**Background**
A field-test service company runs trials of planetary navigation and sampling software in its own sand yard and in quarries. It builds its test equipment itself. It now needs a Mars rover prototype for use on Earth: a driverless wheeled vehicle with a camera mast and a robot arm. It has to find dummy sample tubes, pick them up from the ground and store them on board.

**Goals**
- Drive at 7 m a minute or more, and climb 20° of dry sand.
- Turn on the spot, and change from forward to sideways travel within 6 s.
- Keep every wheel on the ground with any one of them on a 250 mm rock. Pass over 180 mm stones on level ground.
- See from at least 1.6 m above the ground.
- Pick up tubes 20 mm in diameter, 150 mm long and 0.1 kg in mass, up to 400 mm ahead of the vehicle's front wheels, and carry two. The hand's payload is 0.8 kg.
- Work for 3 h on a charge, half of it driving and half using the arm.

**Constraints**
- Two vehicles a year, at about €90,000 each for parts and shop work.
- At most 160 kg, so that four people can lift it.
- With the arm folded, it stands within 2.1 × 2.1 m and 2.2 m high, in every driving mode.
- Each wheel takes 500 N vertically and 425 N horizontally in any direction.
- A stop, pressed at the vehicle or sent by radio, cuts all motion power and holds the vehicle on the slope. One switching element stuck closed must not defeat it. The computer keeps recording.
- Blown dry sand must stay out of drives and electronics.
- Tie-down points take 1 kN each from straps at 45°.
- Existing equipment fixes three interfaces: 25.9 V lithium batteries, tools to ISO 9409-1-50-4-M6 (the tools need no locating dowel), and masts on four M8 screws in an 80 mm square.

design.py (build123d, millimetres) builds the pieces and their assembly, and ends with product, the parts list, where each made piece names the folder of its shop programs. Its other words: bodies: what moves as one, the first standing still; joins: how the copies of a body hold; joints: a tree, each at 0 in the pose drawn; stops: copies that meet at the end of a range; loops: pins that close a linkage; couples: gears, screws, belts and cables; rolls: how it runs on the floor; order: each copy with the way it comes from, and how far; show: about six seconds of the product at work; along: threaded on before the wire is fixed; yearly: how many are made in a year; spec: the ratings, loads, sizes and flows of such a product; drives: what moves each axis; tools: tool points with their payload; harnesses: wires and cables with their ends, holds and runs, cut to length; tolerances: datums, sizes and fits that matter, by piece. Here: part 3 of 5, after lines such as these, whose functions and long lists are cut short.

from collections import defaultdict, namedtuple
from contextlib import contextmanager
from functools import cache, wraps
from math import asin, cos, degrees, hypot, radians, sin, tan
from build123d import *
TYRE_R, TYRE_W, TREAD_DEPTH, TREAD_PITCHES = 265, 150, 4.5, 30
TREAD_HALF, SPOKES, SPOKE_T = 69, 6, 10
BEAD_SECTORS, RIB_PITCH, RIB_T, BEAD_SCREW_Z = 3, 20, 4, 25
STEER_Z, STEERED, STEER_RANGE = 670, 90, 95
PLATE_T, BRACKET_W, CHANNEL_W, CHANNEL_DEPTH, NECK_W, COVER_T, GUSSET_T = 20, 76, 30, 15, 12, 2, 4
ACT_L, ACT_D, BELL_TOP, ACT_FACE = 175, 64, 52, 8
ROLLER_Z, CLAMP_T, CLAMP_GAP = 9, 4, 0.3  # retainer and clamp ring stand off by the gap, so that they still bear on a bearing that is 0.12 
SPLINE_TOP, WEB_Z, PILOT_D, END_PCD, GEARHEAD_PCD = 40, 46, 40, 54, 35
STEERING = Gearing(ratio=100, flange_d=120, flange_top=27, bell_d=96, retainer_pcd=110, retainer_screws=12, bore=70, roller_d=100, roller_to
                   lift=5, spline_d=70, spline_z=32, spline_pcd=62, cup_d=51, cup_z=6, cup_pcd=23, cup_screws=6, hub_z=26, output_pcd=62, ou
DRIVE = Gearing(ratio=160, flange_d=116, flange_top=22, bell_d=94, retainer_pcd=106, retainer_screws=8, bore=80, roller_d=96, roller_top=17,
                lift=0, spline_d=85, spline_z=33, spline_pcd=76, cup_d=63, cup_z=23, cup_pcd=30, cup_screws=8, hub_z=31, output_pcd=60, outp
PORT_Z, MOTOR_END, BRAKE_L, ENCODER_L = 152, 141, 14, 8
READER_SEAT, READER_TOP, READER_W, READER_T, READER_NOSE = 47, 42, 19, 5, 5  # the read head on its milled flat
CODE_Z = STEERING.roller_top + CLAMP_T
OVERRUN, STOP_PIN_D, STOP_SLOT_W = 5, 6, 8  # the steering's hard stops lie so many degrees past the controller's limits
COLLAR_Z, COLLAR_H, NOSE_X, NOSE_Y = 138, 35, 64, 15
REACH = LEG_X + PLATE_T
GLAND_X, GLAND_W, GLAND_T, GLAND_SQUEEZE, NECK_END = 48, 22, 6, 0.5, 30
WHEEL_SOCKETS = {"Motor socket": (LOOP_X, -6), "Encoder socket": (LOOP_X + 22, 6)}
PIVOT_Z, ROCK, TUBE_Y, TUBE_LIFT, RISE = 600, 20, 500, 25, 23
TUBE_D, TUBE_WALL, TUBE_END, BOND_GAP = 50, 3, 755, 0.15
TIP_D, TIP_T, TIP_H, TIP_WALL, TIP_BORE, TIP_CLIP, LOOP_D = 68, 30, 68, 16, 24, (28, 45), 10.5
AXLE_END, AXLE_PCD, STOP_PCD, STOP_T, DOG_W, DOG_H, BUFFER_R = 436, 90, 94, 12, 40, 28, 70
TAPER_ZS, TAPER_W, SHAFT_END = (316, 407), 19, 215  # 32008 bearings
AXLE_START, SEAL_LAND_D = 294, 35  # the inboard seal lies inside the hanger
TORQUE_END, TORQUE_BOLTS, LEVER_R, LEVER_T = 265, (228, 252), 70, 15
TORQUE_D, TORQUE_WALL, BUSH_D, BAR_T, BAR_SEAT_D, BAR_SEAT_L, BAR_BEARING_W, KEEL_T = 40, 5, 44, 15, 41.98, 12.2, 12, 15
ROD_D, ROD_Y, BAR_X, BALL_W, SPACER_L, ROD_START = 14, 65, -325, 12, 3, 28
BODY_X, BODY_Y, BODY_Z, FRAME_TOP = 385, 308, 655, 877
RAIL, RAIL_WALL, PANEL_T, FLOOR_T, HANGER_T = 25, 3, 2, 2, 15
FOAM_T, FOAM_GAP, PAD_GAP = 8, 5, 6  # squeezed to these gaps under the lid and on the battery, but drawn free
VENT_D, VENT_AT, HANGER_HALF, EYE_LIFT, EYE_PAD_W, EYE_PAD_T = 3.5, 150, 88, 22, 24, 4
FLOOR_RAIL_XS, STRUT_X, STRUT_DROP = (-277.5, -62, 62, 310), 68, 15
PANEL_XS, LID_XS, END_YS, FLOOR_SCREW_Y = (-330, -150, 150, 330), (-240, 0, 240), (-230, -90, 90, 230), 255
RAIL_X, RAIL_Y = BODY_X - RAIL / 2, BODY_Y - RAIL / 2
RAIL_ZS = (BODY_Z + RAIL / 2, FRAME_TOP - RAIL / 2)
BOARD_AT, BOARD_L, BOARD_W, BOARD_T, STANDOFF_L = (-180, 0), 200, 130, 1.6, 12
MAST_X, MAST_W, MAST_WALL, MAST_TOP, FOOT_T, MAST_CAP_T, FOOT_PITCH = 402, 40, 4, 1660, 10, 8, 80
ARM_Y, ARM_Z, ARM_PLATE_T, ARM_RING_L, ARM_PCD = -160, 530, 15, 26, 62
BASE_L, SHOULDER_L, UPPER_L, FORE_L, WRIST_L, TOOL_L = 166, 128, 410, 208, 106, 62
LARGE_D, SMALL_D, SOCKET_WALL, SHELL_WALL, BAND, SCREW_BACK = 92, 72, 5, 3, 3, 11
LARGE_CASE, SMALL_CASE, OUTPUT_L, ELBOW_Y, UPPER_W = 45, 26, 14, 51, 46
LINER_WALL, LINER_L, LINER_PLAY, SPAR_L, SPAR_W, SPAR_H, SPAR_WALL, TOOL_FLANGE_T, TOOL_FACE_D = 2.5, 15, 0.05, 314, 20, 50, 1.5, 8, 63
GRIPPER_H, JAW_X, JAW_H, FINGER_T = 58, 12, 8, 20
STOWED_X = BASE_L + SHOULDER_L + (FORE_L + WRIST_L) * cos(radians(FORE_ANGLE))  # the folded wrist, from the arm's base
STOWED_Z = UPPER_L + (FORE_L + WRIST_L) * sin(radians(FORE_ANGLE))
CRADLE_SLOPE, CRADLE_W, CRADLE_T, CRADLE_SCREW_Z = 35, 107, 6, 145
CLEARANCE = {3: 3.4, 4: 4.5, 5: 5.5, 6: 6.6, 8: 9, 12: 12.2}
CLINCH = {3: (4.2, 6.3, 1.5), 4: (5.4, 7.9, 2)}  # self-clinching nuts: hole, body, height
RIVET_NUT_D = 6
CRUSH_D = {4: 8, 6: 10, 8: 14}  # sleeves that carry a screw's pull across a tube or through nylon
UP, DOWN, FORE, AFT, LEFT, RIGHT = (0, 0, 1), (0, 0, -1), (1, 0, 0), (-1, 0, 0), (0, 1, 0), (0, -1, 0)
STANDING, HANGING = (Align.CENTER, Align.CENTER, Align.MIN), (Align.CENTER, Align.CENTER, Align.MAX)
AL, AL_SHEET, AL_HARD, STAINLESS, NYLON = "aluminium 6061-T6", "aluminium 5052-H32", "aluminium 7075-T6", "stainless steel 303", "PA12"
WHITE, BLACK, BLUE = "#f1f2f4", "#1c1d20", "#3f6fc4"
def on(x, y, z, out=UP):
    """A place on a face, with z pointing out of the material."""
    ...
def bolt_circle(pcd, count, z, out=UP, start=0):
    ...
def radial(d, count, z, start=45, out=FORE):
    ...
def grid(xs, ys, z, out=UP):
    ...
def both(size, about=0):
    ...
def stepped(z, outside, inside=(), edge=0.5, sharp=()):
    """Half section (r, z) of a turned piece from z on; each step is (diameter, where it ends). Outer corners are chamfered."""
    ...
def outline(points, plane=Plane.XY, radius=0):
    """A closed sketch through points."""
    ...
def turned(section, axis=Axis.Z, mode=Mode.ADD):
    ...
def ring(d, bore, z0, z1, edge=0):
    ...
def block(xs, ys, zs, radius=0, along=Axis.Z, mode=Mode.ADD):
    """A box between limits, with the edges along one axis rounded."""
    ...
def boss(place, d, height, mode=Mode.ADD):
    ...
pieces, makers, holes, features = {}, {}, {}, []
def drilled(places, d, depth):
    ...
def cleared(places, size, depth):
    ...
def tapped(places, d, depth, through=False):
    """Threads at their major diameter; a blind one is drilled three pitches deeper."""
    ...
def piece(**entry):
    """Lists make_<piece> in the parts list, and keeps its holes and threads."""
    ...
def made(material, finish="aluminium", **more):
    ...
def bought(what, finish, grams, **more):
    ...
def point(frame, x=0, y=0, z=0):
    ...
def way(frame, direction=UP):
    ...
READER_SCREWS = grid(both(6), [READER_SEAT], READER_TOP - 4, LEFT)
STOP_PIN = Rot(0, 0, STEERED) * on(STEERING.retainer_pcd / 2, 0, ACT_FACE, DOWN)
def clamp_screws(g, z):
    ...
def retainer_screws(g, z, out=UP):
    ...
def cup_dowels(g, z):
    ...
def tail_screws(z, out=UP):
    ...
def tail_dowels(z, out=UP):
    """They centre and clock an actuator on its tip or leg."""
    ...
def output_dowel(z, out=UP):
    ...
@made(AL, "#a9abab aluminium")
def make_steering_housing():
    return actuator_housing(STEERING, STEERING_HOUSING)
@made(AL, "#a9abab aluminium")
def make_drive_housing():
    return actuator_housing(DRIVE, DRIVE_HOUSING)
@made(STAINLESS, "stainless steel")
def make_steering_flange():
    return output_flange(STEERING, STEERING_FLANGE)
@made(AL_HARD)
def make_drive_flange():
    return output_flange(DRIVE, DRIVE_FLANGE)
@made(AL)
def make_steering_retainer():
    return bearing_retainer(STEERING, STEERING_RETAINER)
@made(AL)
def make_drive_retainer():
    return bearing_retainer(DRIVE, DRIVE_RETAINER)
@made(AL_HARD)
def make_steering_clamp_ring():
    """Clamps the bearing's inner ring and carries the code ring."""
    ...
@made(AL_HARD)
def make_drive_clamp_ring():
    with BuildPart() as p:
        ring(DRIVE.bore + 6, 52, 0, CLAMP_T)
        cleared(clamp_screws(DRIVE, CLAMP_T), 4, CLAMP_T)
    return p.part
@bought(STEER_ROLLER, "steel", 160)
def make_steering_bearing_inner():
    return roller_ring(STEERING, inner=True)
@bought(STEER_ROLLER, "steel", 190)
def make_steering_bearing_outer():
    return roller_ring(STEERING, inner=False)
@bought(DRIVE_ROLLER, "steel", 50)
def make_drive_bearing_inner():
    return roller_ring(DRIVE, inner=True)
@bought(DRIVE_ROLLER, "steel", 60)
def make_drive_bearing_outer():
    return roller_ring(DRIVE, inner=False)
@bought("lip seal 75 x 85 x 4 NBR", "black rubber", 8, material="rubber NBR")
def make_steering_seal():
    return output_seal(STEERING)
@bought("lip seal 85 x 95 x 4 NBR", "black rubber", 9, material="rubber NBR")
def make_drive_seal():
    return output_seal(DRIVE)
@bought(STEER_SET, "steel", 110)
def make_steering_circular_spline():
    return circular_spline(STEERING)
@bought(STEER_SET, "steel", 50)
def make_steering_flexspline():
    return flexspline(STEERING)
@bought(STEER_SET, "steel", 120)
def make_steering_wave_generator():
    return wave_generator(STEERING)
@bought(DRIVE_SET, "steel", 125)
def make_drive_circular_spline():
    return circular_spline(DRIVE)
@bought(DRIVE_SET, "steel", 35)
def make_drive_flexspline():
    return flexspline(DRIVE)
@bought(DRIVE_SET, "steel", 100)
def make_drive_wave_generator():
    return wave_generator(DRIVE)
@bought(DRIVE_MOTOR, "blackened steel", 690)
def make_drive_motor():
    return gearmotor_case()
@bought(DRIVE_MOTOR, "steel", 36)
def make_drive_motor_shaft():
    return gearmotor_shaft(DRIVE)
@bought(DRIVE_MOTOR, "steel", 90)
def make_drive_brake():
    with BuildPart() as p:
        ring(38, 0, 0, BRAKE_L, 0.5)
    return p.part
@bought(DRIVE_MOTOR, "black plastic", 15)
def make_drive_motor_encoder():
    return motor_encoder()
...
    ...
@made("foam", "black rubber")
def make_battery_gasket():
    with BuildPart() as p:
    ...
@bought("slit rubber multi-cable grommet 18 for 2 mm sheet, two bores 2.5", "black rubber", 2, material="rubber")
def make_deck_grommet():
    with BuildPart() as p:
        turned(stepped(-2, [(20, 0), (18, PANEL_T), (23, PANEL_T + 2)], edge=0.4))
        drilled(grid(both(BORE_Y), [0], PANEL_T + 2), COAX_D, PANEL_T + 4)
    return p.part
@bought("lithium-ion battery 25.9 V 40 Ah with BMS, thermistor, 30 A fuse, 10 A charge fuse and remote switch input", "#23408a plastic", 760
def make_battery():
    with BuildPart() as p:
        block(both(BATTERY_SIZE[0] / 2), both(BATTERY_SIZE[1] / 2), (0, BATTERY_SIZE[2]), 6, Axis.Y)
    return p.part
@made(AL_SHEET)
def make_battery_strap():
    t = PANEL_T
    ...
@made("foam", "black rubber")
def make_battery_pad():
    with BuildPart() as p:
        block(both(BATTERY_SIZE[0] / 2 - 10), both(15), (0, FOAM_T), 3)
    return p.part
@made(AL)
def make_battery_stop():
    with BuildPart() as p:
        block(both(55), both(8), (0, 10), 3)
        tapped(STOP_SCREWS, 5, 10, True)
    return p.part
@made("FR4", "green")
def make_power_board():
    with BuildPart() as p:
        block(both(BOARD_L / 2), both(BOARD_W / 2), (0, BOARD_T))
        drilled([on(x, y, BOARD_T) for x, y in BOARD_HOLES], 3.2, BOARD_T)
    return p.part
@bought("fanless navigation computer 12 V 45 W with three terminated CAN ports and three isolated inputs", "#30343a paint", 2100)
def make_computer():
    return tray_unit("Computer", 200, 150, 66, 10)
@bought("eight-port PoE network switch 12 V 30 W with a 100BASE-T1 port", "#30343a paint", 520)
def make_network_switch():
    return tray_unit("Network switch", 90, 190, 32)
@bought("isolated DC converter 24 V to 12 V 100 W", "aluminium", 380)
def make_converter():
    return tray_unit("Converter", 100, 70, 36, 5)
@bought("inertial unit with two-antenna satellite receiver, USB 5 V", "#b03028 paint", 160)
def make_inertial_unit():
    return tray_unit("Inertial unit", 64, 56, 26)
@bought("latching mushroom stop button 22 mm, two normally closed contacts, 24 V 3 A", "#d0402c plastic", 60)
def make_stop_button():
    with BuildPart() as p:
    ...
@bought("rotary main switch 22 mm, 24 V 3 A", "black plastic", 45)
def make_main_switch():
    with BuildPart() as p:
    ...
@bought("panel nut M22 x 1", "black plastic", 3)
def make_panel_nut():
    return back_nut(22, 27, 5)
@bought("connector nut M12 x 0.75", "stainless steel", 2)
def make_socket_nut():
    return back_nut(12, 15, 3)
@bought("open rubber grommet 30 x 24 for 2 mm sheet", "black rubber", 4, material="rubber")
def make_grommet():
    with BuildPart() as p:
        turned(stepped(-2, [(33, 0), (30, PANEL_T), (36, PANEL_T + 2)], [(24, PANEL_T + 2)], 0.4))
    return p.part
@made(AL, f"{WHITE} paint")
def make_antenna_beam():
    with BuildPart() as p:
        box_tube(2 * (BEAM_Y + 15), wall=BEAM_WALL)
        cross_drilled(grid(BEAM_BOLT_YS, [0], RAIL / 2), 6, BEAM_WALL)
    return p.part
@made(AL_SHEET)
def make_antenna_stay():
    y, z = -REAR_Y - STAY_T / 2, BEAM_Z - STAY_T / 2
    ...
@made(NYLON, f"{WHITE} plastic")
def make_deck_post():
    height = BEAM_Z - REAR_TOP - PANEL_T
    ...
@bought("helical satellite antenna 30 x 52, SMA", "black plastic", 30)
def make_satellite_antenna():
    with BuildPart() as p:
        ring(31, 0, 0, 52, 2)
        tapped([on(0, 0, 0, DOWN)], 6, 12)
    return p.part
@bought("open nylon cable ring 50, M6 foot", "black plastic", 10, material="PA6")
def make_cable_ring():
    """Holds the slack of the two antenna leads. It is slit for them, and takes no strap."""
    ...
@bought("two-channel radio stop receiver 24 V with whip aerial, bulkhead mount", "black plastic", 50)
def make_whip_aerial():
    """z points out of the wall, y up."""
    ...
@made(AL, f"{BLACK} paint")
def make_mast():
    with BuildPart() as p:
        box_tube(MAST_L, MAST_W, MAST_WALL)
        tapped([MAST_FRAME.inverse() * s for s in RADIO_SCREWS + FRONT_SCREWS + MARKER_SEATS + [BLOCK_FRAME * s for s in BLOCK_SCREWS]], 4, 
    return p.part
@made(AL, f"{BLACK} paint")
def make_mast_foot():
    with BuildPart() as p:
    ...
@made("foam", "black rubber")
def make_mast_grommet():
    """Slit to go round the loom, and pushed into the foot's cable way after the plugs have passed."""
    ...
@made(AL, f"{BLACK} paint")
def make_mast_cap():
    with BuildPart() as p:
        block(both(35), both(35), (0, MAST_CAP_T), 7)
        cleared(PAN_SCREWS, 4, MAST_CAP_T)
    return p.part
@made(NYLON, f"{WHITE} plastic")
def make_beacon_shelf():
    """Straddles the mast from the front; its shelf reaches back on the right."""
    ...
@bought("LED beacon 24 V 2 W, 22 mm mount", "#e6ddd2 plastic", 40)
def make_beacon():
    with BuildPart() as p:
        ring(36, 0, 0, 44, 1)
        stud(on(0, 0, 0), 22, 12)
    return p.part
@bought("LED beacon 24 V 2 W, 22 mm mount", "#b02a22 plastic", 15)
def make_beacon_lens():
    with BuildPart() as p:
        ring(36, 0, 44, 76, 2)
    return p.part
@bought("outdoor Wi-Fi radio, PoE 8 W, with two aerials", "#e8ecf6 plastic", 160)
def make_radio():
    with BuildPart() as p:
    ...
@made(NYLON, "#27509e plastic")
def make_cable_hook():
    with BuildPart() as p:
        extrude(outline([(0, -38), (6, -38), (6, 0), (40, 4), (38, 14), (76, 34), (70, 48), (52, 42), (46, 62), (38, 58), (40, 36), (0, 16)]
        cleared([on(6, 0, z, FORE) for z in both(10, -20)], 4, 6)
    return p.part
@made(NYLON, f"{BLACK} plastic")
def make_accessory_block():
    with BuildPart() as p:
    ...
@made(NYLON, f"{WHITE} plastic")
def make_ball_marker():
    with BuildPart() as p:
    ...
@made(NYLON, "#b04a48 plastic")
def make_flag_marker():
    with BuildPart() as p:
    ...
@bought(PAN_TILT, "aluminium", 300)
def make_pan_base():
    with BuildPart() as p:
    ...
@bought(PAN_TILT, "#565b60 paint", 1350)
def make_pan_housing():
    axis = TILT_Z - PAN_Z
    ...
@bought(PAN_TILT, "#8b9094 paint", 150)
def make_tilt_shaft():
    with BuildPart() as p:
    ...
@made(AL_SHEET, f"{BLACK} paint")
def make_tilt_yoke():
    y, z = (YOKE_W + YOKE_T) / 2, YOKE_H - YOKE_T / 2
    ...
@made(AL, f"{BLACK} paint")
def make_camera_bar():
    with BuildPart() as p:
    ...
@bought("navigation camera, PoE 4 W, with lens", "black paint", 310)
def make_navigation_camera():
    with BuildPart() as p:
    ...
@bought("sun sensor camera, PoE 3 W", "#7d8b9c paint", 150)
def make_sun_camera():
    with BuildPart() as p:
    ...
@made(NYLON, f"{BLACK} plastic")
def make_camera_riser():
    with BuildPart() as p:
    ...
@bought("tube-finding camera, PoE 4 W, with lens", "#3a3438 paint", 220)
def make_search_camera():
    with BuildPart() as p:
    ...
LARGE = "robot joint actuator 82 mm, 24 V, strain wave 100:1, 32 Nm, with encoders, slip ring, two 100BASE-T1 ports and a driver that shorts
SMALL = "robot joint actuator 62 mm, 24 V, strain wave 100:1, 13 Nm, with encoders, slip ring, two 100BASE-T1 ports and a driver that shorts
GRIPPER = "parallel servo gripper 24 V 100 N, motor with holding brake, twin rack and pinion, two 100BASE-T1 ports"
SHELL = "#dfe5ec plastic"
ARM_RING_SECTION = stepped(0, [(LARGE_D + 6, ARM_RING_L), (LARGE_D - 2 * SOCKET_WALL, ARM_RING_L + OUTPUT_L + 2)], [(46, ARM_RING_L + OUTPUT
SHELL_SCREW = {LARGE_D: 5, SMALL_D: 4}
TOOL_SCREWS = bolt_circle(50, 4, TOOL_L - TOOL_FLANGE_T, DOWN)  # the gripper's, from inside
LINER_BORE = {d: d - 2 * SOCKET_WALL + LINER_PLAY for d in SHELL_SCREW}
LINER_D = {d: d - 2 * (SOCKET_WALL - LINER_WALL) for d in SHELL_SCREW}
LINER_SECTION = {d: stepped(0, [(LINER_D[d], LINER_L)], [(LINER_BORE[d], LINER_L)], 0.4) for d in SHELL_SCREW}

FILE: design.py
BASE_SECTION = stepped(ARM_RING_L, [(LARGE_D, BASE_L - BAND)], [(LINER_BORE[LARGE_D], 92), (79, 97), (LINER_BORE[LARGE_D], BASE_L - BAND)])  # bored from both ends
MOUTHS = {  # where a shell takes an actuator: a place that points out of it, and the size
    "Shoulder shell": [(on(0, ELBOW_Y - BAND, 0, LEFT), LARGE_D), (on(BAND - SHOULDER_L, 0, 0, AFT), LARGE_D)],
    "Upper arm half": [(on(0, ELBOW_Y + BAND, 0, RIGHT), LARGE_D)],
    "Forearm shell": [(on(0, ELBOW_Y - BAND, 0, LEFT), LARGE_D), (on(FORE_L - BAND, 0, 0, FORE), SMALL_D)],
    "Wrist shell": [(on(0, BAND, 0, RIGHT), SMALL_D), (on(WRIST_L - BAND, 0, 0, FORE), SMALL_D)],
    "Tool shell": [(on(0, 0, BAND, DOWN), SMALL_D)],
}


def shell_sockets(shell):
    """Seats for the bonded liners. The screws' heads pass through the nylon and clamp metal on metal."""
    for mouth, d in MOUTHS[shell]:
        drilled([mouth], LINER_D[d] + 2 * BOND_GAP, LINER_L)
        drilled([mouth * s for s in radial(d + 24, 4, BAND - SCREW_BACK)], 2 * SHELL_SCREW[d] + 0.4, 12 + SOCKET_WALL)


def shell_liner(d):
    with BuildPart() as p:
        turned(LINER_SECTION[d])
        cleared(radial(LINER_D[d], 4, SCREW_BACK - BAND), SHELL_SCREW[d], LINER_WALL + 0.5)
    return p.part


@made(AL)
def make_large_liner():
    return shell_liner(LARGE_D)


@made(AL)
def make_small_liner():
    return shell_liner(SMALL_D)


def barrel(x, d, face, crown, wall=0):
    """A joint's drum about y, open at face and domed at crown; with wall, the room inside it."""
    s, r = (1 if crown > face else -1), d / 2 - (wall and SOCKET_WALL + 1)
    top, corner = crown - s * wall, d / 5 - wall
    with BuildPart() as drum:
        with BuildSketch() as half:
            add(outline([(x, face), (x - r, face), (x - r, top), (x, top)]))
            fillet(half.vertices().filter_by(lambda v: v.X < x - 1 and abs(v.Y - top) < 1), corner)
        revolve(axis=Axis((x, 0, 0), LEFT))
    return drum.part


def neck(rows, wall=0):
    """A smooth round limb along x through rows of (x, diameter), parallel at both ends."""
    points = [(x, d / 2 - wall) for x, d in rows]
    with BuildPart() as limb:
        with BuildSketch(Plane.XZ):
            with BuildLine():
                ahead = (1 if points[1][0] > points[0][0] else -1, 0)
                Spline(*points[:-1], tangents=(ahead, ahead))
                Polyline(points[-2], points[-1], (points[-1][0], 0), (points[0][0], 0), points[0])
            make_face()
        revolve(axis=Axis.X)
    return limb.part


def actuator_case(d, length):
    with BuildPart() as p:
        turned(stepped(-BAND - length, [(d - 2 * SOCKET_WALL - 6, -BAND - OUTPUT_L), (d - 2 * SOCKET_WALL, -BAND), (d, 1)], [(0, -12), (30.1, 1)], 0.4))
        tapped(radial(d - 2 * SOCKET_WALL, 4, -SCREW_BACK), SHELL_SCREW[d], 9)
    return p.part


def actuator_output(d):
    with BuildPart() as p:
        turned(stepped(-11.9, [(30, 1.3), (d, BAND), (d - 2 * SOCKET_WALL, BAND + OUTPUT_L)], edge=0.4))
        tapped(radial(d - 2 * SOCKET_WALL, 4, SCREW_BACK), SHELL_SCREW[d], 9)
    return p.part


@bought(LARGE, "#59616b aluminium", 760)
def make_large_actuator():
    return actuator_case(LARGE_D, LARGE_CASE)


@bought(LARGE, "aluminium", 200)
def make_large_actuator_output():
    return actuator_output(LARGE_D)


@bought(SMALL, "#59616b aluminium", 350)
def make_small_actuator():
    return actuator_case(SMALL_D, SMALL_CASE)


@bought(SMALL, "aluminium", 120)
def make_small_actuator_output():
    return actuator_output(SMALL_D)


@made(AL)
def make_arm_plate():
    """Hangs from the front rails; the folded wrist lies between its horns."""
    top = FRAME_TOP - ARM_Z
    with BuildPart() as p:
        half = [(34, -56), (56, -30), (86, 115), (86, top), (54, top), (54, 160)]
        extrude(outline(half + [(-x, y) for x, y in half[::-1]], radius=10), ARM_PLATE_T)
        block(both(36), (70, 130), (0, ARM_PLATE_T), 14, mode=Mode.SUBTRACT)
        cleared(grid([y - ARM_Y for y in END_YS[:2]], [z - ARM_Z for z in RAIL_ZS], ARM_PLATE_T), 6, ARM_PLATE_T)
        cleared(bolt_circle(ARM_PCD, 4, ARM_PLATE_T, UP, 45), 6, ARM_PLATE_T)
        tapped([on(s.position.Y, CRADLE_SCREW_Z, ARM_PLATE_T) for s in CRADLE_SCREWS], 4, 12)
    return p.part


CRADLE_R = SMALL_D / 2 + 0.5 + FOAM_T
CRADLE_FACES = [Rot(0, s * CRADLE_SLOPE, 0) * Pos(0, 0, -CRADLE_R) for s in (1, -1)]
CRADLE_SCREWS = grid([CRADLE_T - STOWED_X], both(30), CRADLE_SCREW_Z - STOWED_Z, FORE)


@made(NYLON, f"{WHITE} plastic")
def make_wrist_cradle():
    """The folded arm rests in its V without power, and its cheeks keep the base from turning. The origin is on the wrist's axis."""
    low, foot = -CRADLE_R / cos(radians(CRADLE_SLOPE)), CRADLE_SCREW_Z - STOWED_Z - 12
    lip = low + 38 * tan(radians(CRADLE_SLOPE))
    with BuildPart() as p:
        extrude(outline([(-38, -12), (-38, lip - 8), (-STOWED_X, low), (-STOWED_X, foot), (10 - STOWED_X, foot), (38, lip - 8), (38, lip), (20, -12)], Plane.XZ), CRADLE_W / 2, both=True)
        extrude(outline([(-38, 0), (-38, lip), (0, low), (38, lip), (38, 0)], Plane.XZ), CRADLE_W / 2 - 4, both=True, mode=Mode.SUBTRACT)
        block((CRADLE_T - STOWED_X, 50), both(CRADLE_W / 2 - 4), (foot - 10, low - CRADLE_T), 4, Axis.Y, Mode.SUBTRACT)
        cleared(CRADLE_SCREWS, 4, CRADLE_T)
    return p.part


@made("foam", "black rubber")
def make_cradle_pad():
    with BuildPart() as p:
        block(both(12), both(36), (0, FOAM_T), 3)
    return p.part


ARM_INLET = on(0, -LARGE_D / 2 - 3, ARM_RING_L / 2, RIGHT)


@made(AL)
def make_arm_base_ring():
    with BuildPart() as p:
        turned(ARM_RING_SECTION)
        tapped(bolt_circle(ARM_PCD, 4, 0, DOWN, 45), 6, 17)
        tapped(radial(LARGE_D - 2 * SOCKET_WALL, 4, ARM_RING_L + SCREW_BACK - BAND), SHELL_SCREW[LARGE_D], 9)
        tapped([ARM_INLET], 12, 28, True)
    return p.part


@made(AL, "#dfe5ec paint")
def make_base_shell():
    with BuildPart() as p:
        turned(BASE_SECTION)
        for z in (ARM_RING_L + SCREW_BACK - BAND, BASE_L - SCREW_BACK):
            cleared(radial(LARGE_D, 4, z), SHELL_SCREW[LARGE_D], SOCKET_WALL + 0.5)
    return p.part


def elbow_link(shell, rows, wall):
    """A drum that holds a large actuator's case, and a neck to the next joint."""
    face = ELBOW_Y - BAND
    with BuildPart() as p:
        add([barrel(0, LARGE_D, face, -50), neck(rows)])
        add([barrel(0, LARGE_D, face, -50, SHELL_WALL), neck(rows, wall)], mode=Mode.SUBTRACT)
        shell_sockets(shell)
    return p.part


@made(NYLON, SHELL)
def make_shoulder_shell():
    return elbow_link("Shoulder shell", [(0, 80), (-50, 83), (-104, LARGE_D), (BAND - SHOULDER_L, LARGE_D)], 9)


@made(NYLON, SHELL)
def make_forearm_shell():
    return elbow_link("Forearm shell", [(0, 78), (85, 63), (172, SMALL_D), (FORE_L - BAND, SMALL_D)], 4.5)


UPPER_ROWS = [(20, 74), (80, 70), (140, 66), (205, 64), (270, 66), (330, 70), (390, 74)]  # along the link, width
UPPER_Y, UPPER_T = ELBOW_Y + BAND + 21, 36


def upper_beam(wall=0):
    with BuildPart() as beam:
        for x, width in UPPER_ROWS:
            with BuildSketch(Plane.YZ.offset(x)), Locations((UPPER_Y, 0)):
                RectangleRounded(UPPER_T - 2 * wall, width - 2 * wall, 16 - wall)
        loft()
    return beam.part


@made(NYLON, SHELL)
def make_upper_arm_half():
    """Half the upper arm, as the whole is longer than the printer's room; both halves are bonded on the spar and meet in the blue-grey band."""
    face = ELBOW_Y + BAND
    collars = [Solid.make_box(length, 100, 100, Plane((x, UPPER_Y - 50, -50))) for x, length in ((0, 85), (UPPER_L / 2 - 15, UPPER_L))]
    with BuildPart() as p:
        add([barrel(0, LARGE_D, face, face + UPPER_W), upper_beam()])
        add([barrel(0, LARGE_D, face, face + UPPER_W, SHELL_WALL), upper_beam(SHELL_WALL) - collars], mode=Mode.SUBTRACT)
        block((20, UPPER_L), both(SPAR_W / 2 + BOND_GAP, UPPER_Y), both(SPAR_H / 2 + BOND_GAP), mode=Mode.SUBTRACT)
        split(bisect_by=Plane.YZ.offset(UPPER_L / 2), keep=Keep.BOTTOM)
        shell_sockets("Upper arm half")
    return p.part


@made(AL)
def make_upper_arm_spar():
    """Carries the bending from drum to drum, across the shell's seam; the wires run inside it."""
    with BuildPart() as p:
        Box(SPAR_L, SPAR_W, SPAR_H)
        Box(SPAR_L, SPAR_W - 2 * SPAR_WALL, SPAR_H - 2 * SPAR_WALL, mode=Mode.SUBTRACT)
    return p.part


@made(NYLON, "#7f93ad plastic")
def make_upper_arm_band():
    width = UPPER_ROWS[3][1] + 0.6
    with BuildPart() as p:
        block(both(22), both(UPPER_T / 2 + 4, UPPER_Y), both(width / 2 + 4), 20, Axis.X)
        block(both(22), both(UPPER_T / 2 + 0.1, UPPER_Y), both(width / 2), 16, Axis.X, Mode.SUBTRACT)
    return p.part


def wrist_scoop(wall=0):
    """What each wrist shell gives up so that the other can swing past."""
    with BuildPart() as scoop:
        with BuildSketch() as side:
            Polygon((-50, BAND + wall), (-50, -50), (88 + wall, -50), (66 + wall, BAND + wall), align=None)
            fillet(side.vertices().group_by(Axis.Y)[-1].sort_by(Axis.X)[-1], 10 + wall)
        extrude(amount=50, both=True)
    return scoop.part


@made(NYLON, SHELL)
def make_wrist_shell():
    rows = [(0, 60), (40, 63), (84, SMALL_D), (WRIST_L - BAND, SMALL_D)]
    with BuildPart() as p:
        add([barrel(0, SMALL_D, BAND, 48), neck(rows) - wrist_scoop()])
        add([barrel(0, SMALL_D, BAND, 48, SHELL_WALL), neck(rows, SHELL_WALL + 0.5) - wrist_scoop(SHELL_WALL)], mode=Mode.SUBTRACT)
        shell_sockets("Wrist shell")
    return p.part


@made(NYLON, SHELL)
def make_tool_shell():
    """Ends in a lip that keeps the tool flange in."""
    seat, end = TOOL_FACE_D + 2 * BOND_GAP, TOOL_L - 0.5
    with BuildPart() as p:
        turned(stepped(BAND, [(SMALL_D, end)], [(SMALL_D - 2 * SHELL_WALL, TOOL_L - 6), (seat, end)], sharp=[(seat / 2, TOOL_L - 6)]))
        shell_sockets("Tool shell")
    return p.part


@made(AL_HARD)
def make_tool_flange():
    """Bolt circle, pilot and threads of ISO 9409-1-50-4-M6, without its dowel. Bonded in behind the shell's lip, it stands 0.5 proud, so that tools bear on metal."""
    with BuildPart() as p:
        turned(stepped(TOOL_L - TOOL_FLANGE_T, [(SMALL_D - 2 * SHELL_WALL - 0.5, TOOL_L - 6), (TOOL_FACE_D, TOOL_L)], [(31.5, TOOL_L)], 0.3))
        cleared(TOOL_SCREWS, 6, TOOL_FLANGE_T)
        tapped(bolt_circle(50, 4, TOOL_L, UP, 45), 6, TOOL_FLANGE_T, True)
    return p.part


def slit_ring(d, z0, z1, turn):
    """A clamp ring on a shell of diameter d, with two ears; turn says where they point."""
    ring(d + 10, d, z0, z1)
    with Locations(Rot(0, 0, turn) * Pos(d / 2 + 10, 0, (z0 + z1) / 2)):
        Box(18, 18, z1 - z0)
        Box(24, 2, z1 - z0, mode=Mode.SUBTRACT)
    cleared([pinch_seat(d, (z0 + z1) / 2, turn)], 4, 18)


def pinch_seat(d, z, turn):
    return Rot(0, 0, turn) * on(d / 2 + 13, 9, z, LEFT)


WRIST_RING, BASE_RING = (20, 60, 90), (96, 136, 0)
WRIST_CAMERA_SCREWS = [on(46, y, 40, AFT) for y in both(48)]


@made(NYLON, "#2b6cb8 plastic")
def make_wrist_bracket():
    with BuildPart() as p:
        slit_ring(SMALL_D, *WRIST_RING)
        block((37, 52), both(16), WRIST_RING[:2])
        block((46, 52), both(55), WRIST_RING[:2], 5, Axis.X)
        cleared(WRIST_CAMERA_SCREWS, 4, 6)
    return p.part


@bought("wrist stereo camera 24 V 4 W, 100BASE-T1", "#34343c paint", 330)
def make_wrist_camera():
    with BuildPart() as p:
        block((0, 42), both(56), (0, 96), 5)
        block((0, 46), both(58), (96, 102), 5)
        block((39, 43), both(57), (46, 52), mode=Mode.SUBTRACT)
        drilled(grid([23], both(34), 102), 24, 4)
        tapped([on(0, s.position.Y, 20, AFT) for s in WRIST_CAMERA_SCREWS], 4, 8)
    return p.part


LOW_CAMERA_Y = -90  # outboard of the shoulder, so that the folded arm stays out of both lenses' 87 x 58 degree fields
LOW_CAMERA = Pos(-122, LOW_CAMERA_Y, 208) * Rot(0, 10, 0)
LOW_CAMERA_SCREWS = [on(0, s * 40, z, (0, s, 0)) for s in (1, -1) for z in both(7)]


@made(NYLON, "#1f2f72 plastic")
def make_odometry_bracket():
    """Clamps on the arm's base and holds the low stereo camera between two cheeks on a braced outrigger; -x is up, z forward."""
    with BuildPart() as p:
        extrude(outline([(-49, 84), (-49, 165), (-110, 232), (-148, 208), (-64, 84)], Plane.XZ.offset(-LOW_CAMERA_Y), 5), 46, both=True)
        block((-160, -56), both(40, LOW_CAMERA_Y), (70, 250), mode=Mode.SUBTRACT)
        extrude(outline([(-56, 22), (-56, LOW_CAMERA_Y - 30), (-50, LOW_CAMERA_Y - 30), (-10, -49), (-10, 0), (-45, 22)], Plane.XY.offset(BASE_RING[0])), BASE_RING[1] - BASE_RING[0])
        extrude(outline([(-48, -34), (-48, -102), (-24, -58), (-24, -52)], Plane.XY.offset(BASE_RING[0]), 2), BASE_RING[1] - BASE_RING[0], mode=Mode.SUBTRACT)
        boss(on(0, 0, BASE_RING[0]), LARGE_D + 2, BASE_RING[1] - BASE_RING[0], Mode.SUBTRACT)
        slit_ring(LARGE_D, *BASE_RING)
        cleared([LOW_CAMERA * s * Pos(0, 0, 6) for s in LOW_CAMERA_SCREWS], 4, 6)
    return p.part


@bought("odometry stereo camera, 87 x 58 degrees, USB 5 V", "#30343a paint", 75)
def make_odometry_camera():
    with BuildPart() as p:
        block(both(13), both(40), both(14), 4, Axis.Y)
        drilled(grid([0], both(25), 14), 12, 1)
        tapped(LOW_CAMERA_SCREWS, 4, 8)
    return p.part

@bought(GRIPPER, "aluminium", 560)
def make_gripper():
    with BuildPart() as p:
        block(both(38), both(34), (0, GRIPPER_H), 10)
        ring(31.3, 0, -3, 0)
        block(both(39), both(12.1), (GRIPPER_H - 12.1, GRIPPER_H - 3.9), mode=Mode.SUBTRACT)
        block(both(39), both(8.1), (GRIPPER_H - 4, GRIPPER_H), mode=Mode.SUBTRACT)
        tapped([Pos(0, 0, TOOL_FLANGE_T - TOOL_L) * s for s in TOOL_SCREWS], 6, 14)
    return p.part


FINGER_SCREWS = grid([18], both(5.5), JAW_H)


@bought(GRIPPER, "blackened steel", 45)
def make_gripper_jaw():
    """x runs outward from the finger's face."""
    with BuildPart() as p:
        block((0, 24), both(12), (0.1, JAW_H))
        block((0, 24), (0.1, 8), (-4, 0.1))
        block((-26, 24), (0.1, 12), (-12, -4))
        tapped(FINGER_SCREWS, 3, 7, True)
    return p.part


@made(AL, f"{BLACK} aluminium")
def make_finger():
    """y runs out along the tool; the groove takes a sample tube and ends at the tip, which stays 3 clear of the floor."""
    with BuildPart() as p:
        with BuildSketch() as side:
            Polygon((0, 0), (24, 0), (24, 6), (11, 6), (9, 46), (0, 46), align=None)
            fillet(side.vertices().sort_by_distance((11, 6, 0))[0], 3.5)
            with Locations((-7, 39)):
                Circle(10, mode=Mode.SUBTRACT)
        extrude(amount=FINGER_T)
        cleared([on(s.position.X, 0, FINGER_T / 2 + s.position.Y, RIGHT) for s in FINGER_SCREWS], 3, 6)
    return p.part


# ---------------------------------------------------------------- standard parts

HIGH_TENSILE = {"Cap screw M3x14",  # class 12.9, drawn to 3.1 to 4.2 kN: circular splines
                "Cap screw M5x10", "Cap screw M5x30", "Cap screw M5x35", "Cap screw M5x45"}  # class 12.9, drawn to 9 kN: flexsplines, steering outputs, actuators' tails
# The other screws are stainless A4-80. Nuts have nylon inserts; screws in tapped holes get medium threadlocker
HARDENED = {"Dowel 6x24"}  # ISO 8734 type A, 550 to 650 HV: the steering's stop pins
CAP_HEAD = {3: (5.5, 2.5), 4: (7, 3), 5: (8.5, 4), 6: (10, 5), 8: (13, 6)}  # head, key
BUTTON_HEAD = {3: (5.7, 2), 4: (7.6, 2.5), 5: (9.5, 3), 6: (10.5, 4), 8: (14, 5)}
NUTS = {("ISO10511", 4): (7, 3.2, 5), ("ISO10511", 5): (8, 4.7, 6.2), ("ISO10511", 6): (10, 5.2, 7), ("ISO10511", 8): (13, 6.8, 9.2), ("ISO4035", 8): (13, 4, 4)}  # flats, hexagon, height
STANDARDS = {"Cap screw": "ISO4762", "Button screw": "ISO7380", "Set screw": "ISO4026", "Nut": "ISO10511", "Thin nut": "ISO4035"}


@cache
def make_screw(standard, d, length):
    with BuildPart() as p:
        Cylinder(d / 2, length, align=HANGING)
        if standard == "ISO4762":
            (head, key), top = CAP_HEAD[d], d
            Cylinder(head / 2, top, align=STANDING)
        elif standard == "ISO7380":
            (head, key), top = BUTTON_HEAD[d], 0.55 * d
            turned([(0, 0), (head / 2, 0), (head / 2, 0.3 * top), (0.65 * key, top), (0, top)])
        else:
            key, top = d / 2, 0
        with BuildSketch(Plane.XY.offset(top)):
            RegularPolygon(key / 2, 6, major_radius=False)
        extrude(amount=-0.4 * d, mode=Mode.SUBTRACT)
    return p.part


@cache
def make_nut(standard, d):
    flats, hexagon, height = NUTS[standard, d]
    with BuildPart() as p:
        with BuildSketch():
            RegularPolygon(flats / 2, 6, major_radius=False)
            Circle(d / 2, mode=Mode.SUBTRACT)
        extrude(amount=hexagon)
        ring(0.9 * flats, d, 0, height)
    return p.part


@cache
def make_dowel(d, length):
    with BuildPart() as p:
        ring(d, 0, 0, length, d / 10)
    return p.part


@cache
def make_clinch_nut(d):
    shank, body, height = CLINCH[d]
    with BuildPart() as p:
        turned(stepped(-0.9, [(shank, 0), (body, height)], [(d, height)], 0))
    return p.part


@cache
def make_crush_sleeve(d, length):
    with BuildPart() as p:
        ring(CRUSH_D[d], CLEARANCE[d], -length, 0)
    return p.part


@bought("blind rivet nut M4, flush head", "stainless steel", 1.2)
def make_rivet_nut():
    with BuildPart() as p:
        ring(RIVET_NUT_D, 0, -11, 0)
        tapped([on(0, 0, 0)], 4, 11, True)
    return p.part


@piece(bought=f"STANDOFF M3x{STANDOFF_L}")
def make_standoff():
    with BuildPart() as p:
        ring(4.2, 3, 0, STANDOFF_L)
    return p.part


# ---------------------------------------------------------------- putting it together

placed, bodies = defaultdict(list), defaultdict(list, chassis=[])
joins, joints, couples, drives, stops, loops, wheels, harnesses = [], [], [], [], [], [], [], []
benches = [[]]  # the order of assembly, and the groups that are being built aside
ORIGIN = Location()


def copy_of(name, place, body):
    placed[name].append(place)
    bodies[body].append(f"{name}-{len(placed[name])}")
    return bodies[body][-1]


def step(names, comes, travel):
    benches[-1].append({"put": names, "from": list(comes), "travel": travel} if benches[-1] else {"put": names})


def by_path(*moves):
    """What was put in last came by several straight moves, given from its place outward."""
    benches[-1][-1] = {"put": benches[-1][-1]["put"], "path": [list(move) for move in moves]}


def fit(name, place, body="chassis", comes=UP, travel=40, **held):
    """Puts one copy in, from a direction in its own frame; held names its joins, as weld=[copies]."""
    copy = copy_of(name, place, body)
    step([copy], way(place, comes), travel)
    joins.extend([copy, other, kind] for kind, others in held.items() for other in others)
    return copy


def fit_unit(parts, comes, travel):
    """Puts in the parts of one bought unit together: (name, place, body) each."""
    names = [copy_of(*part) for part in parts]
    step(names, comes, travel)
    return names


def fasten(kind, d, length, seats, body="chassis", frame=ORIGIN, lift=0, travel=0):
    """Screws, or nuts if there is no length, each along its seat's z."""
    size = f"M{d}x{length}" if length else f"M{d}"
    name, standard = f"{kind} {size}", STANDARDS[kind]
    pieces[name] = {"bought": f"{standard} {size} 12.9", "finish": "zinc steel"} if name in HIGH_TENSILE else {"bought": f"{standard} {size}", "finish": "stainless steel"}
    makers[name] = (lambda: make_screw(standard, d, length)) if length else (lambda: make_nut(standard, d))
    ways = defaultdict(list)
    for seat in seats:
        ways[tuple(way(frame * seat))].append(copy_of(name, frame * seat * Pos(0, 0, lift), body))
    for comes, names in ways.items():
        step(names, comes, travel or (length or 12) + 2)


def bolt(kind, d, length, grip, seats, body="chassis", frame=ORIGIN, travel=0):
    fasten(kind, d, length, seats, body, frame, travel=travel)
    fasten("Nut", d, None, [s * on(0, 0, -grip, DOWN) for s in seats], body, frame)


def end_screw(seat, body="chassis"):
    """A large washer on a shaft's end."""
    fit("Large washer", seat, body)
    fasten("Button screw", 6, 10, [seat], body, lift=1.6)


def set_dowels(d, length, proud, seats, host, body, frame, *matched):
    """Presses dowels into host, through what was reamed with it, until they stand proud of their seats."""
    name = f"Dowel {d}x{length}"
    pieces[name] = {"bought": f"ISO8734 {d}x{length} hardened dowel pin" if name in HARDENED else f"ISO2338 {d}x{length}", "finish": "steel"}
    makers[name] = lambda: make_dowel(d, length)
    for seat in seats:
        fit(name, frame * seat * Pos(0, 0, proud - length), body, travel=length + 10, press=[host, *matched])


def set_sleeves(d, length, seats, body="chassis", frame=ORIGIN, **held):
    name = f"Crush sleeve {CRUSH_D[d]}x{length}"
    pieces[name] = {"bought": f"spacer sleeve {CRUSH_D[d]} x {CLEARANCE[d]} x {length}", "material": STAINLESS, "finish": "stainless steel"}
    makers[name] = lambda: make_crush_sleeve(d, length)
    for seat in seats:
        fit(name, frame * seat, body, travel=length + 30, **held)


def clinch(d, seats, sheet, frame=ORIGIN, body="chassis", thickness=PANEL_T):
    """Presses nuts into the back of a sheet, behind the seats of their screws."""
    name = f"Clinch nut M{d}"
    pieces[name] = {"bought": f"CLINCH M{d}", "finish": "stainless steel"}
    makers[name] = lambda: make_clinch_nut(d)
    for seat in seats:
        fit(name, frame * seat * on(0, 0, -thickness, DOWN), body, travel=20, press=[sheet])  # the sheet flows into the nut's groove


@contextmanager
def group(name, comes=UP, travel=100):
    benches.append([])
    yield
    steps = benches.pop()
    first = not benches[-1]
    benches[-1].append({"group": name, "steps": steps})
    benches[-1].append({"put": [f"@{name}"]} if first else {"put": [f"@{name}"], "from": list(comes), "travel": travel})


def hinge(name, parent, frame, limits=None, **more):
    """A hinge about frame's z that moves the body of the same name."""
    joints.append({"name": name, "type": "hinge", "on": parent, "moves": name, "at": point(frame), "axis": way(frame), **({"range": list(limits)} if limits else {}), **more})


def build_frame():
    """The TIG-welded frame, chamfered and dressed flush where panels lie; a jig bar through the three hangers keeps the pivots in line.
    Its tubes are drilled and tapped after welding, with the panels, lid, tray, battery box and mast foot clamped on as templates."""
    across = Rot(0, 0, 90)
    low, high = RAIL_ZS
    first = fit("Sill", Pos(0, -RAIL_Y, low))
    cross = [fit("End rail", Pos(x, 0, low) * across, weld=[first]) for x in both(RAIL_X)]
    cross += [fit("Floor rail", Pos(x, 0, low) * across, weld=[first]) for x in FLOOR_RAIL_XS]
    sills = [first, fit("Sill", SIDES["left"] * Pos(0, -RAIL_Y, low), comes=RIGHT, weld=cross)]
    tops, hangers = [], []
    for sill, side in zip(sills, SIDES.values()):
        plate = side * on(0, HANGER_T - BODY_Y, PIVOT_Z, RIGHT)
        hangers.append(fit("Axle hanger", plate, comes=RIGHT, weld=[sill]))
        for x in both(HANGER_HALF - EYE_PAD_W / 2):
            fit("Eye pad", plate * Pos(x, EYE_LIFT, HANGER_T), weld=[hangers[-1]])
            fit("Eye pad", plate * Pos(x, EYE_LIFT, -EYE_PAD_T), comes=DOWN, weld=[hangers[-1]])
        posts = [fit("Corner post", side * Pos(x, -RAIL_Y, (low + high) / 2) * Rot(0, 90, 0), comes=AFT, weld=[sill]) for x in both(RAIL_X)]
        tops.append(fit("Side rail", side * Pos(0, -RAIL_Y, high), weld=posts))
    for name, x in (("End rail", -RAIL_X), ("Mast rail", RAIL_X), ("Mast rail", RAIL_X - FOOT_PITCH)):
        fit(name, Pos(x, 0, high) * across, weld=tops)
    struts = [fit("Axle strut", Pos(x, 0, PIVOT_Z - STRUT_DROP) * across, comes=DOWN, travel=80, weld=hangers) for x in both(STRUT_X)]
    fit("Keel", on(0, KEEL_T / 2, 0, RIGHT), comes=RIGHT, travel=100, weld=[cross[0], cross[2], struts[0]])
    centre = on(0, PLATE_T / 2, PIVOT_Z, RIGHT)
    fit("Centre bush", centre, press=[fit("Centre hanger", centre, comes=RIGHT, travel=100, weld=struts)])
    nuts = [(rail, grid([x], both(FLOOR_SCREW_Y), BODY_Z + RAIL)) for rail, x in zip(cross[2:], FLOOR_RAIL_XS)]
    for sill, top, side in zip(sills, tops, SIDES.values()):
        nuts += [(rail, [side * s for s in grid(PANEL_XS, [-BODY_Y], z, RIGHT)]) for rail, z in ((sill, low), (top, high))]
        nuts.append((top, [side * s for s in grid(LID_XS, [-RAIL_Y], FRAME_TOP)]))
    for rail, seats in nuts:
        for seat in seats:
            fit("Rivet nut", seat, travel=20, crimp=[rail])  # the setting tool upsets it behind the wall; the bulge isn't drawn
    for rail, s in zip(cross, (-1, 1)):
        fit("Tray seal", Pos(s * (BODY_X - RAIL + 1.5), 0, BODY_Z + RAIL), comes=(s, 0, 0), glue=[rail])

def build_actuator(joint, frame, parent, kind):
    """Gearmotor, strain-wave set and output bearing in their housing. Gives the copy that takes the lead."""
    g, rotor, back = (DRIVE if kind == "Drive" else STEERING), f"{joint} rotor", way(frame)
    housing, gear = fit(f"{kind} housing", frame, parent), frame * Pos(0, 0, g.lift)
    set_dowels(5, 12, 5, tail_dowels(ACT_L), housing, parent, frame)
    tail = MOTOR_END + (BRAKE_L if g is DRIVE else 0)
    parts = [(f"{kind} motor", gear, parent), (f"{kind} motor shaft", gear, rotor), (f"{kind} motor encoder", gear * Pos(0, 0, tail), parent)]
    motor, shaft, encoder, *_ = fit_unit(parts + [("Drive brake", gear * Pos(0, 0, MOTOR_END), parent)] * (g is DRIVE), back, 160)
    fasten("Cap screw", 4, 12, bolt_circle(GEARHEAD_PCD, 4, WEB_Z, DOWN), parent, gear)
    generator = fit(f"{kind} wave generator", gear, rotor, DOWN)
    end_screw(gear * on(0, 0, g.hub_z, DOWN), rotor)
    fit(f"{kind} circular spline", gear, parent, DOWN)
    fasten("Cap screw", 3, 14, bolt_circle(g.spline_pcd, 12, g.spline_z, DOWN), parent, gear)
    with group(f"{joint} output", way(frame, DOWN), 50):
        flange = fit(f"{kind} flange", frame, joint)
        set_dowels(4, 10, 2.9, cup_dowels(g, g.cup_z), flange, joint, gear)
        if g is STEERING:
            set_dowels(5, 12, 5, output_dowel(0, DOWN), flange, joint, frame)
        fit_unit([(f"{kind} bearing inner", frame, joint), (f"{kind} bearing outer", frame, parent)], back, 20)
        clamp = fit(f"{kind} clamp ring", frame if g is STEERING else frame * Pos(0, 0, g.roller_top), joint)
        fasten("Cap screw", 4, 12, clamp_screws(g, g.roller_top + CLAMP_T), joint, frame)
        if g is STEERING:
            fit("Code ring", frame * Pos(0, 0, CODE_Z), joint, glue=[clamp])
        cup = fit(f"{kind} flexspline", gear, joint)  # on degreased faces; activator and retaining compound on the dowels fill their play, so that all bear
        fasten("Cap screw", 5, 10, bolt_circle(g.cup_pcd, g.cup_screws, g.cup_z + 3), joint, gear)
    fit(f"{kind} seal", frame, parent, DOWN, press=[fit(f"{kind} retainer", frame, parent, DOWN)])  # flange sealant under the retainer
    if g is STEERING:
        set_dowels(STOP_PIN_D, 24, 15, [STOP_PIN], housing, parent, frame)
    fasten("Cap screw", 5, g.flange_top - 2, retainer_screws(g, g.flange_top), parent, frame)
    hinge(rotor, parent, frame * Pos(0, 0, BELL_TOP + 10))
    couples.append({"follows": rotor, "drive": joint, "ratio": -g.ratio, "between": [generator, cup], "unit": True})  # the rotor body is the gearhead's output
    drives.append({"joint": joint, "by": [motor, shaft], **({"rated": 75, "peak": 123, "speed": 30, "brake": True} if g is DRIVE else {"rated": 64, "peak": 107, "speed": 18})})
    return encoder


def build_wheel(wheel, frame):
    """frame lies in the wheel's middle plane."""
    with group(wheel, way(frame, DOWN), 120):
        rim = fit("Rim", frame, wheel)
        fit("Spoke plate", frame * Pos(0, 0, -SPOKE_T / 2), wheel, travel=70, weld=[rim])
        tyre, _ = fit_unit([("Tyre", frame, wheel), ("Tyre insert", frame, wheel)], way(frame), 130)
        joins.append([tyre, rim, "glue"])
        for face in (Rot(0, 0, 0), Rot(180, 0, 0)):
            for k in range(BEAD_SECTORS):
                sector = frame * face * Rot(0, 0, 360 * k / BEAD_SECTORS)
                fit("Bead clamp", sector, wheel, travel=70)
                fasten("Button screw", 4, 8, BEAD_SCREWS, wheel, sector)
    fasten("Cap screw", DRIVE.output_screw, 20, bolt_circle(DRIVE.output_pcd, 6, -SPOKE_T / 2, DOWN), wheel, frame)
    wheels.append([wheel, tyre])


def build_corner(corner, frame, rocker, tip):
    """Steering unit, bracket, drive and wheel under one rocker tip; frame lies on the steering's output face."""
    steer, wheel = f"{corner} steering", f"{corner} wheel"
    drive = frame * Pos(SPOKE_T / 2, 0, TYRE_R - STEER_Z) * Rot(0, 90, 0) * Rot(0, 0, 180)
    arm, leg = frame * Pos(0, 0, -PLATE_T), drive * Pos(0, 0, ACT_L)
    hinge(steer, rocker, frame * Pos(0, 0, 13), (-STEERED - STEER_RANGE, STEER_RANGE - STEERED))
    hinge(wheel, steer, drive * Pos(0, 0, 13))
    found = dict(frame=frame, drive=drive, steer=steer)
    with group(f"{steer} unit", DOWN, 60):
        found["steering motor"] = build_actuator(steer, frame, rocker, "Steering")
        found["head"] = fit("Read head", frame, rocker, LEFT)  # on flange sealant
        fasten("Cap screw", 3, 10, READER_SCREWS, rocker, frame, READER_T)
        found["collar"] = fit("Collar", frame * Pos(0, 0, COLLAR_Z), rocker, travel=70)
        port = [on(40, 0, PORT_Z, FORE)]
        set_sleeves(8, 8, port, rocker, frame)
        fasten("Button screw", 8, 16, port, rocker, frame)
    fasten("Cap screw", 5, 45, tail_screws(ACT_L + TIP_T), rocker, frame)
    found["grommet"] = fit("Tip grommet", frame * Pos(0, 0, ACT_L + TIP_T), rocker, press=[tip])
    with group(f"{corner} bracket", DOWN, 40):
        found["leg"] = fit("Leg", leg, steer)
        found["arm"] = fit("Top arm", arm, steer)
        fasten("Cap screw", 8, 25, KNEE_SCREWS, steer, arm)
        gussets = {}
        for y, s in ((-BRACKET_W / 2, -1), (BRACKET_W / 2 + GUSSET_T, 1)):
            gussets[s] = fit("Gusset", frame * on(0, y, 0, RIGHT), steer, (0, 0, -s))
            fasten("Button screw", 5, 12, [on(x, s * (BRACKET_W / 2 + GUSSET_T), z, (0, s, 0)) for x, z in GUSSET_SCREWS], steer, frame)
        for s, gusset in gussets.items():  # the set was match-reamed before anodising: its screws stay snug until the dowels are in, and are then drawn tight
            pins = [on(x, s * BRACKET_W / 2, z, (0, s, 0)) for x, z in GUSSET_PINS]
            set_dowels(6, 16, GUSSET_T, pins[:2], found["arm"], steer, frame, gusset)
            set_dowels(6, 16, GUSSET_T, pins[2:], found["leg"], steer, frame, gusset)
    fasten("Cap screw", STEERING.output_screw, 30, bolt_circle(STEERING.output_pcd, 6, 0, DOWN), steer, arm)
    with group(f"{corner} drive", way(drive, DOWN), 60):
        found["drive motor"] = build_actuator(wheel, drive, steer, "Drive")
        fit("Breather", drive * on(ACT_D / 2, 0, PORT_Z, FORE), steer)
    fasten("Cap screw", 5, 35, foot_screws(PLATE_T, capped=False), steer, leg)  # flange sealant on both actuators' tails and under the tail cap
    with group(f"{corner} cover", way(frame, FORE), 160):
        fit("Arm cover", frame, steer)
        for name, spot in WHEEL_SOCKETS.items():
            found[name], _ = socket_at(name, frame * Pos(*spot, COVER_T), COVER_T, steer)
    fasten("Button screw", 3, 8, [on(x, y, COVER_T) for x, y in ARM_COVER_SCREWS], steer, frame)
    outer = leg * Pos(0, 0, PLATE_T)
    found["gland seat"] = frame * Pos(REACH - CHANNEL_DEPTH, 0, TYRE_R - STEER_Z + GLAND_X - GLAND_T / 2)
    found["gland"] = fit("Leg gland", found["gland seat"], steer, FORE, glue=[found["leg"]])
    fit("Tail cap", outer, steer)
    fasten("Cap screw", 5, 35, foot_screws(COVER_T, capped=True), steer, outer)
    fit("Leg cover", outer, steer)
    fasten("Button screw", 3, 8, [on(x, y, COVER_T) for x, y in LEG_COVER_SCREWS], steer, outer)
    fit("Foot cover", outer, steer, travel=110)
    fasten("Button screw", 3, 10, [on(x, y, 4) for x, y in FOOT_COVER_SCREWS], steer, outer, travel=35)
    build_wheel(wheel, drive * Pos(0, 0, -SPOKE_T / 2))
    return found


def clip_on(name, seat, body, d):
    """Screws a P-clip on, and gives it as a hold for a harness."""
    clip = fit(name, seat, body)
    fasten("Button screw", 4, 8, [on(0, 0, 2)], body, seat)
    return {"by": clip, "at": point(seat, 0, *clip_eye(d)), "along": way(seat, FORE)}


def over_tube(side, end, along, above=0):
    """A frame on a rocker tube's middle line: x along it, y inboard."""
    return side * Pos(0, -TUBE_Y, PIVOT_Z + TUBE_LIFT) * Rot(0, -end * RISE, 0) * Pos(end * along, 0, above)


def build_pivot(rocker, axle):
    """Live shaft in its housing, and the torque tube that takes its turn to the differential."""
    with group(f"{rocker} lever"):
        tube = fit("Torque tube", axle, rocker)
        fit("Differential lever", axle * Pos(0, 0, ROD_Y - BALL_W / 2 - SPACER_L - LEVER_T), rocker, DOWN, 60, weld=[tube])
    by_path([12 * v for v in way(axle)], (0, 0, -120))
    encoder = fit("Rocker encoder", axle * Pos(0, 0, BODY_Y - HANGER_T - 10), comes=RIGHT, travel=130)
    fasten("Cap screw", 4, 16, bolt_circle(AXLE_PCD, 2, BODY_Y - HANGER_T - 10, DOWN, 90), frame=axle)
    with group(f"{rocker} pivot", way(axle), 120):
        housing = fit("Axle housing", axle)
        for seat, comes in ((axle * Pos(0, 0, TAPER_ZS[0]), DOWN), (axle * on(0, 0, TAPER_ZS[1] + TAPER_W, DOWN), UP)):
            _, cup = fit_unit([("Pivot bearing cone", seat, rocker), ("Pivot bearing cup", seat, "chassis")], way(axle, comes), 50)
            joins.append([cup, housing, "press"])
        fit("Pivot seal", axle * Pos(0, 0, AXLE_END - 8), press=[housing])
        plate = axle * Pos(0, 0, AXLE_END)
        fit("Stop plate", plate)
        fasten("Cap screw", 6, 25, bolt_circle(STOP_PCD, 4, STOP_T, UP, 45), frame=plate)
        buffers = [fit("Rocker buffer", plate * seat, travel=12) for seat in BUFFER_SEATS]
        shaft = fit("Pivot shaft", axle, rocker, travel=260)
        fit("Lock nut", axle * Pos(0, 0, TAPER_ZS[0] - 9), rocker, DOWN, 110)
        fit("Inboard seal", axle * Pos(0, 0, AXLE_START), comes=DOWN, travel=100, press=[housing])
        fit("Rocker code hub", axle * Pos(0, 0, BODY_Y - HANGER_T - 9), rocker, DOWN, 90, glue=[shaft])
    for seat in bolt_circle(AXLE_PCD, 6, BODY_Y - HANGER_T, DOWN):
        fasten("Cap screw", 8, 30, [seat], frame=axle, travel=60)
    bolt("Cap screw", 8, 50, 40, [on(0, 20, z, LEFT) for z in TORQUE_BOLTS], rocker, axle)
    for seat in EYE_SEATS:
        fit("Lashing eye", axle * Pos(0, 0, BODY_Y - HANGER_T) * seat, travel=20)
    return buffers, encoder
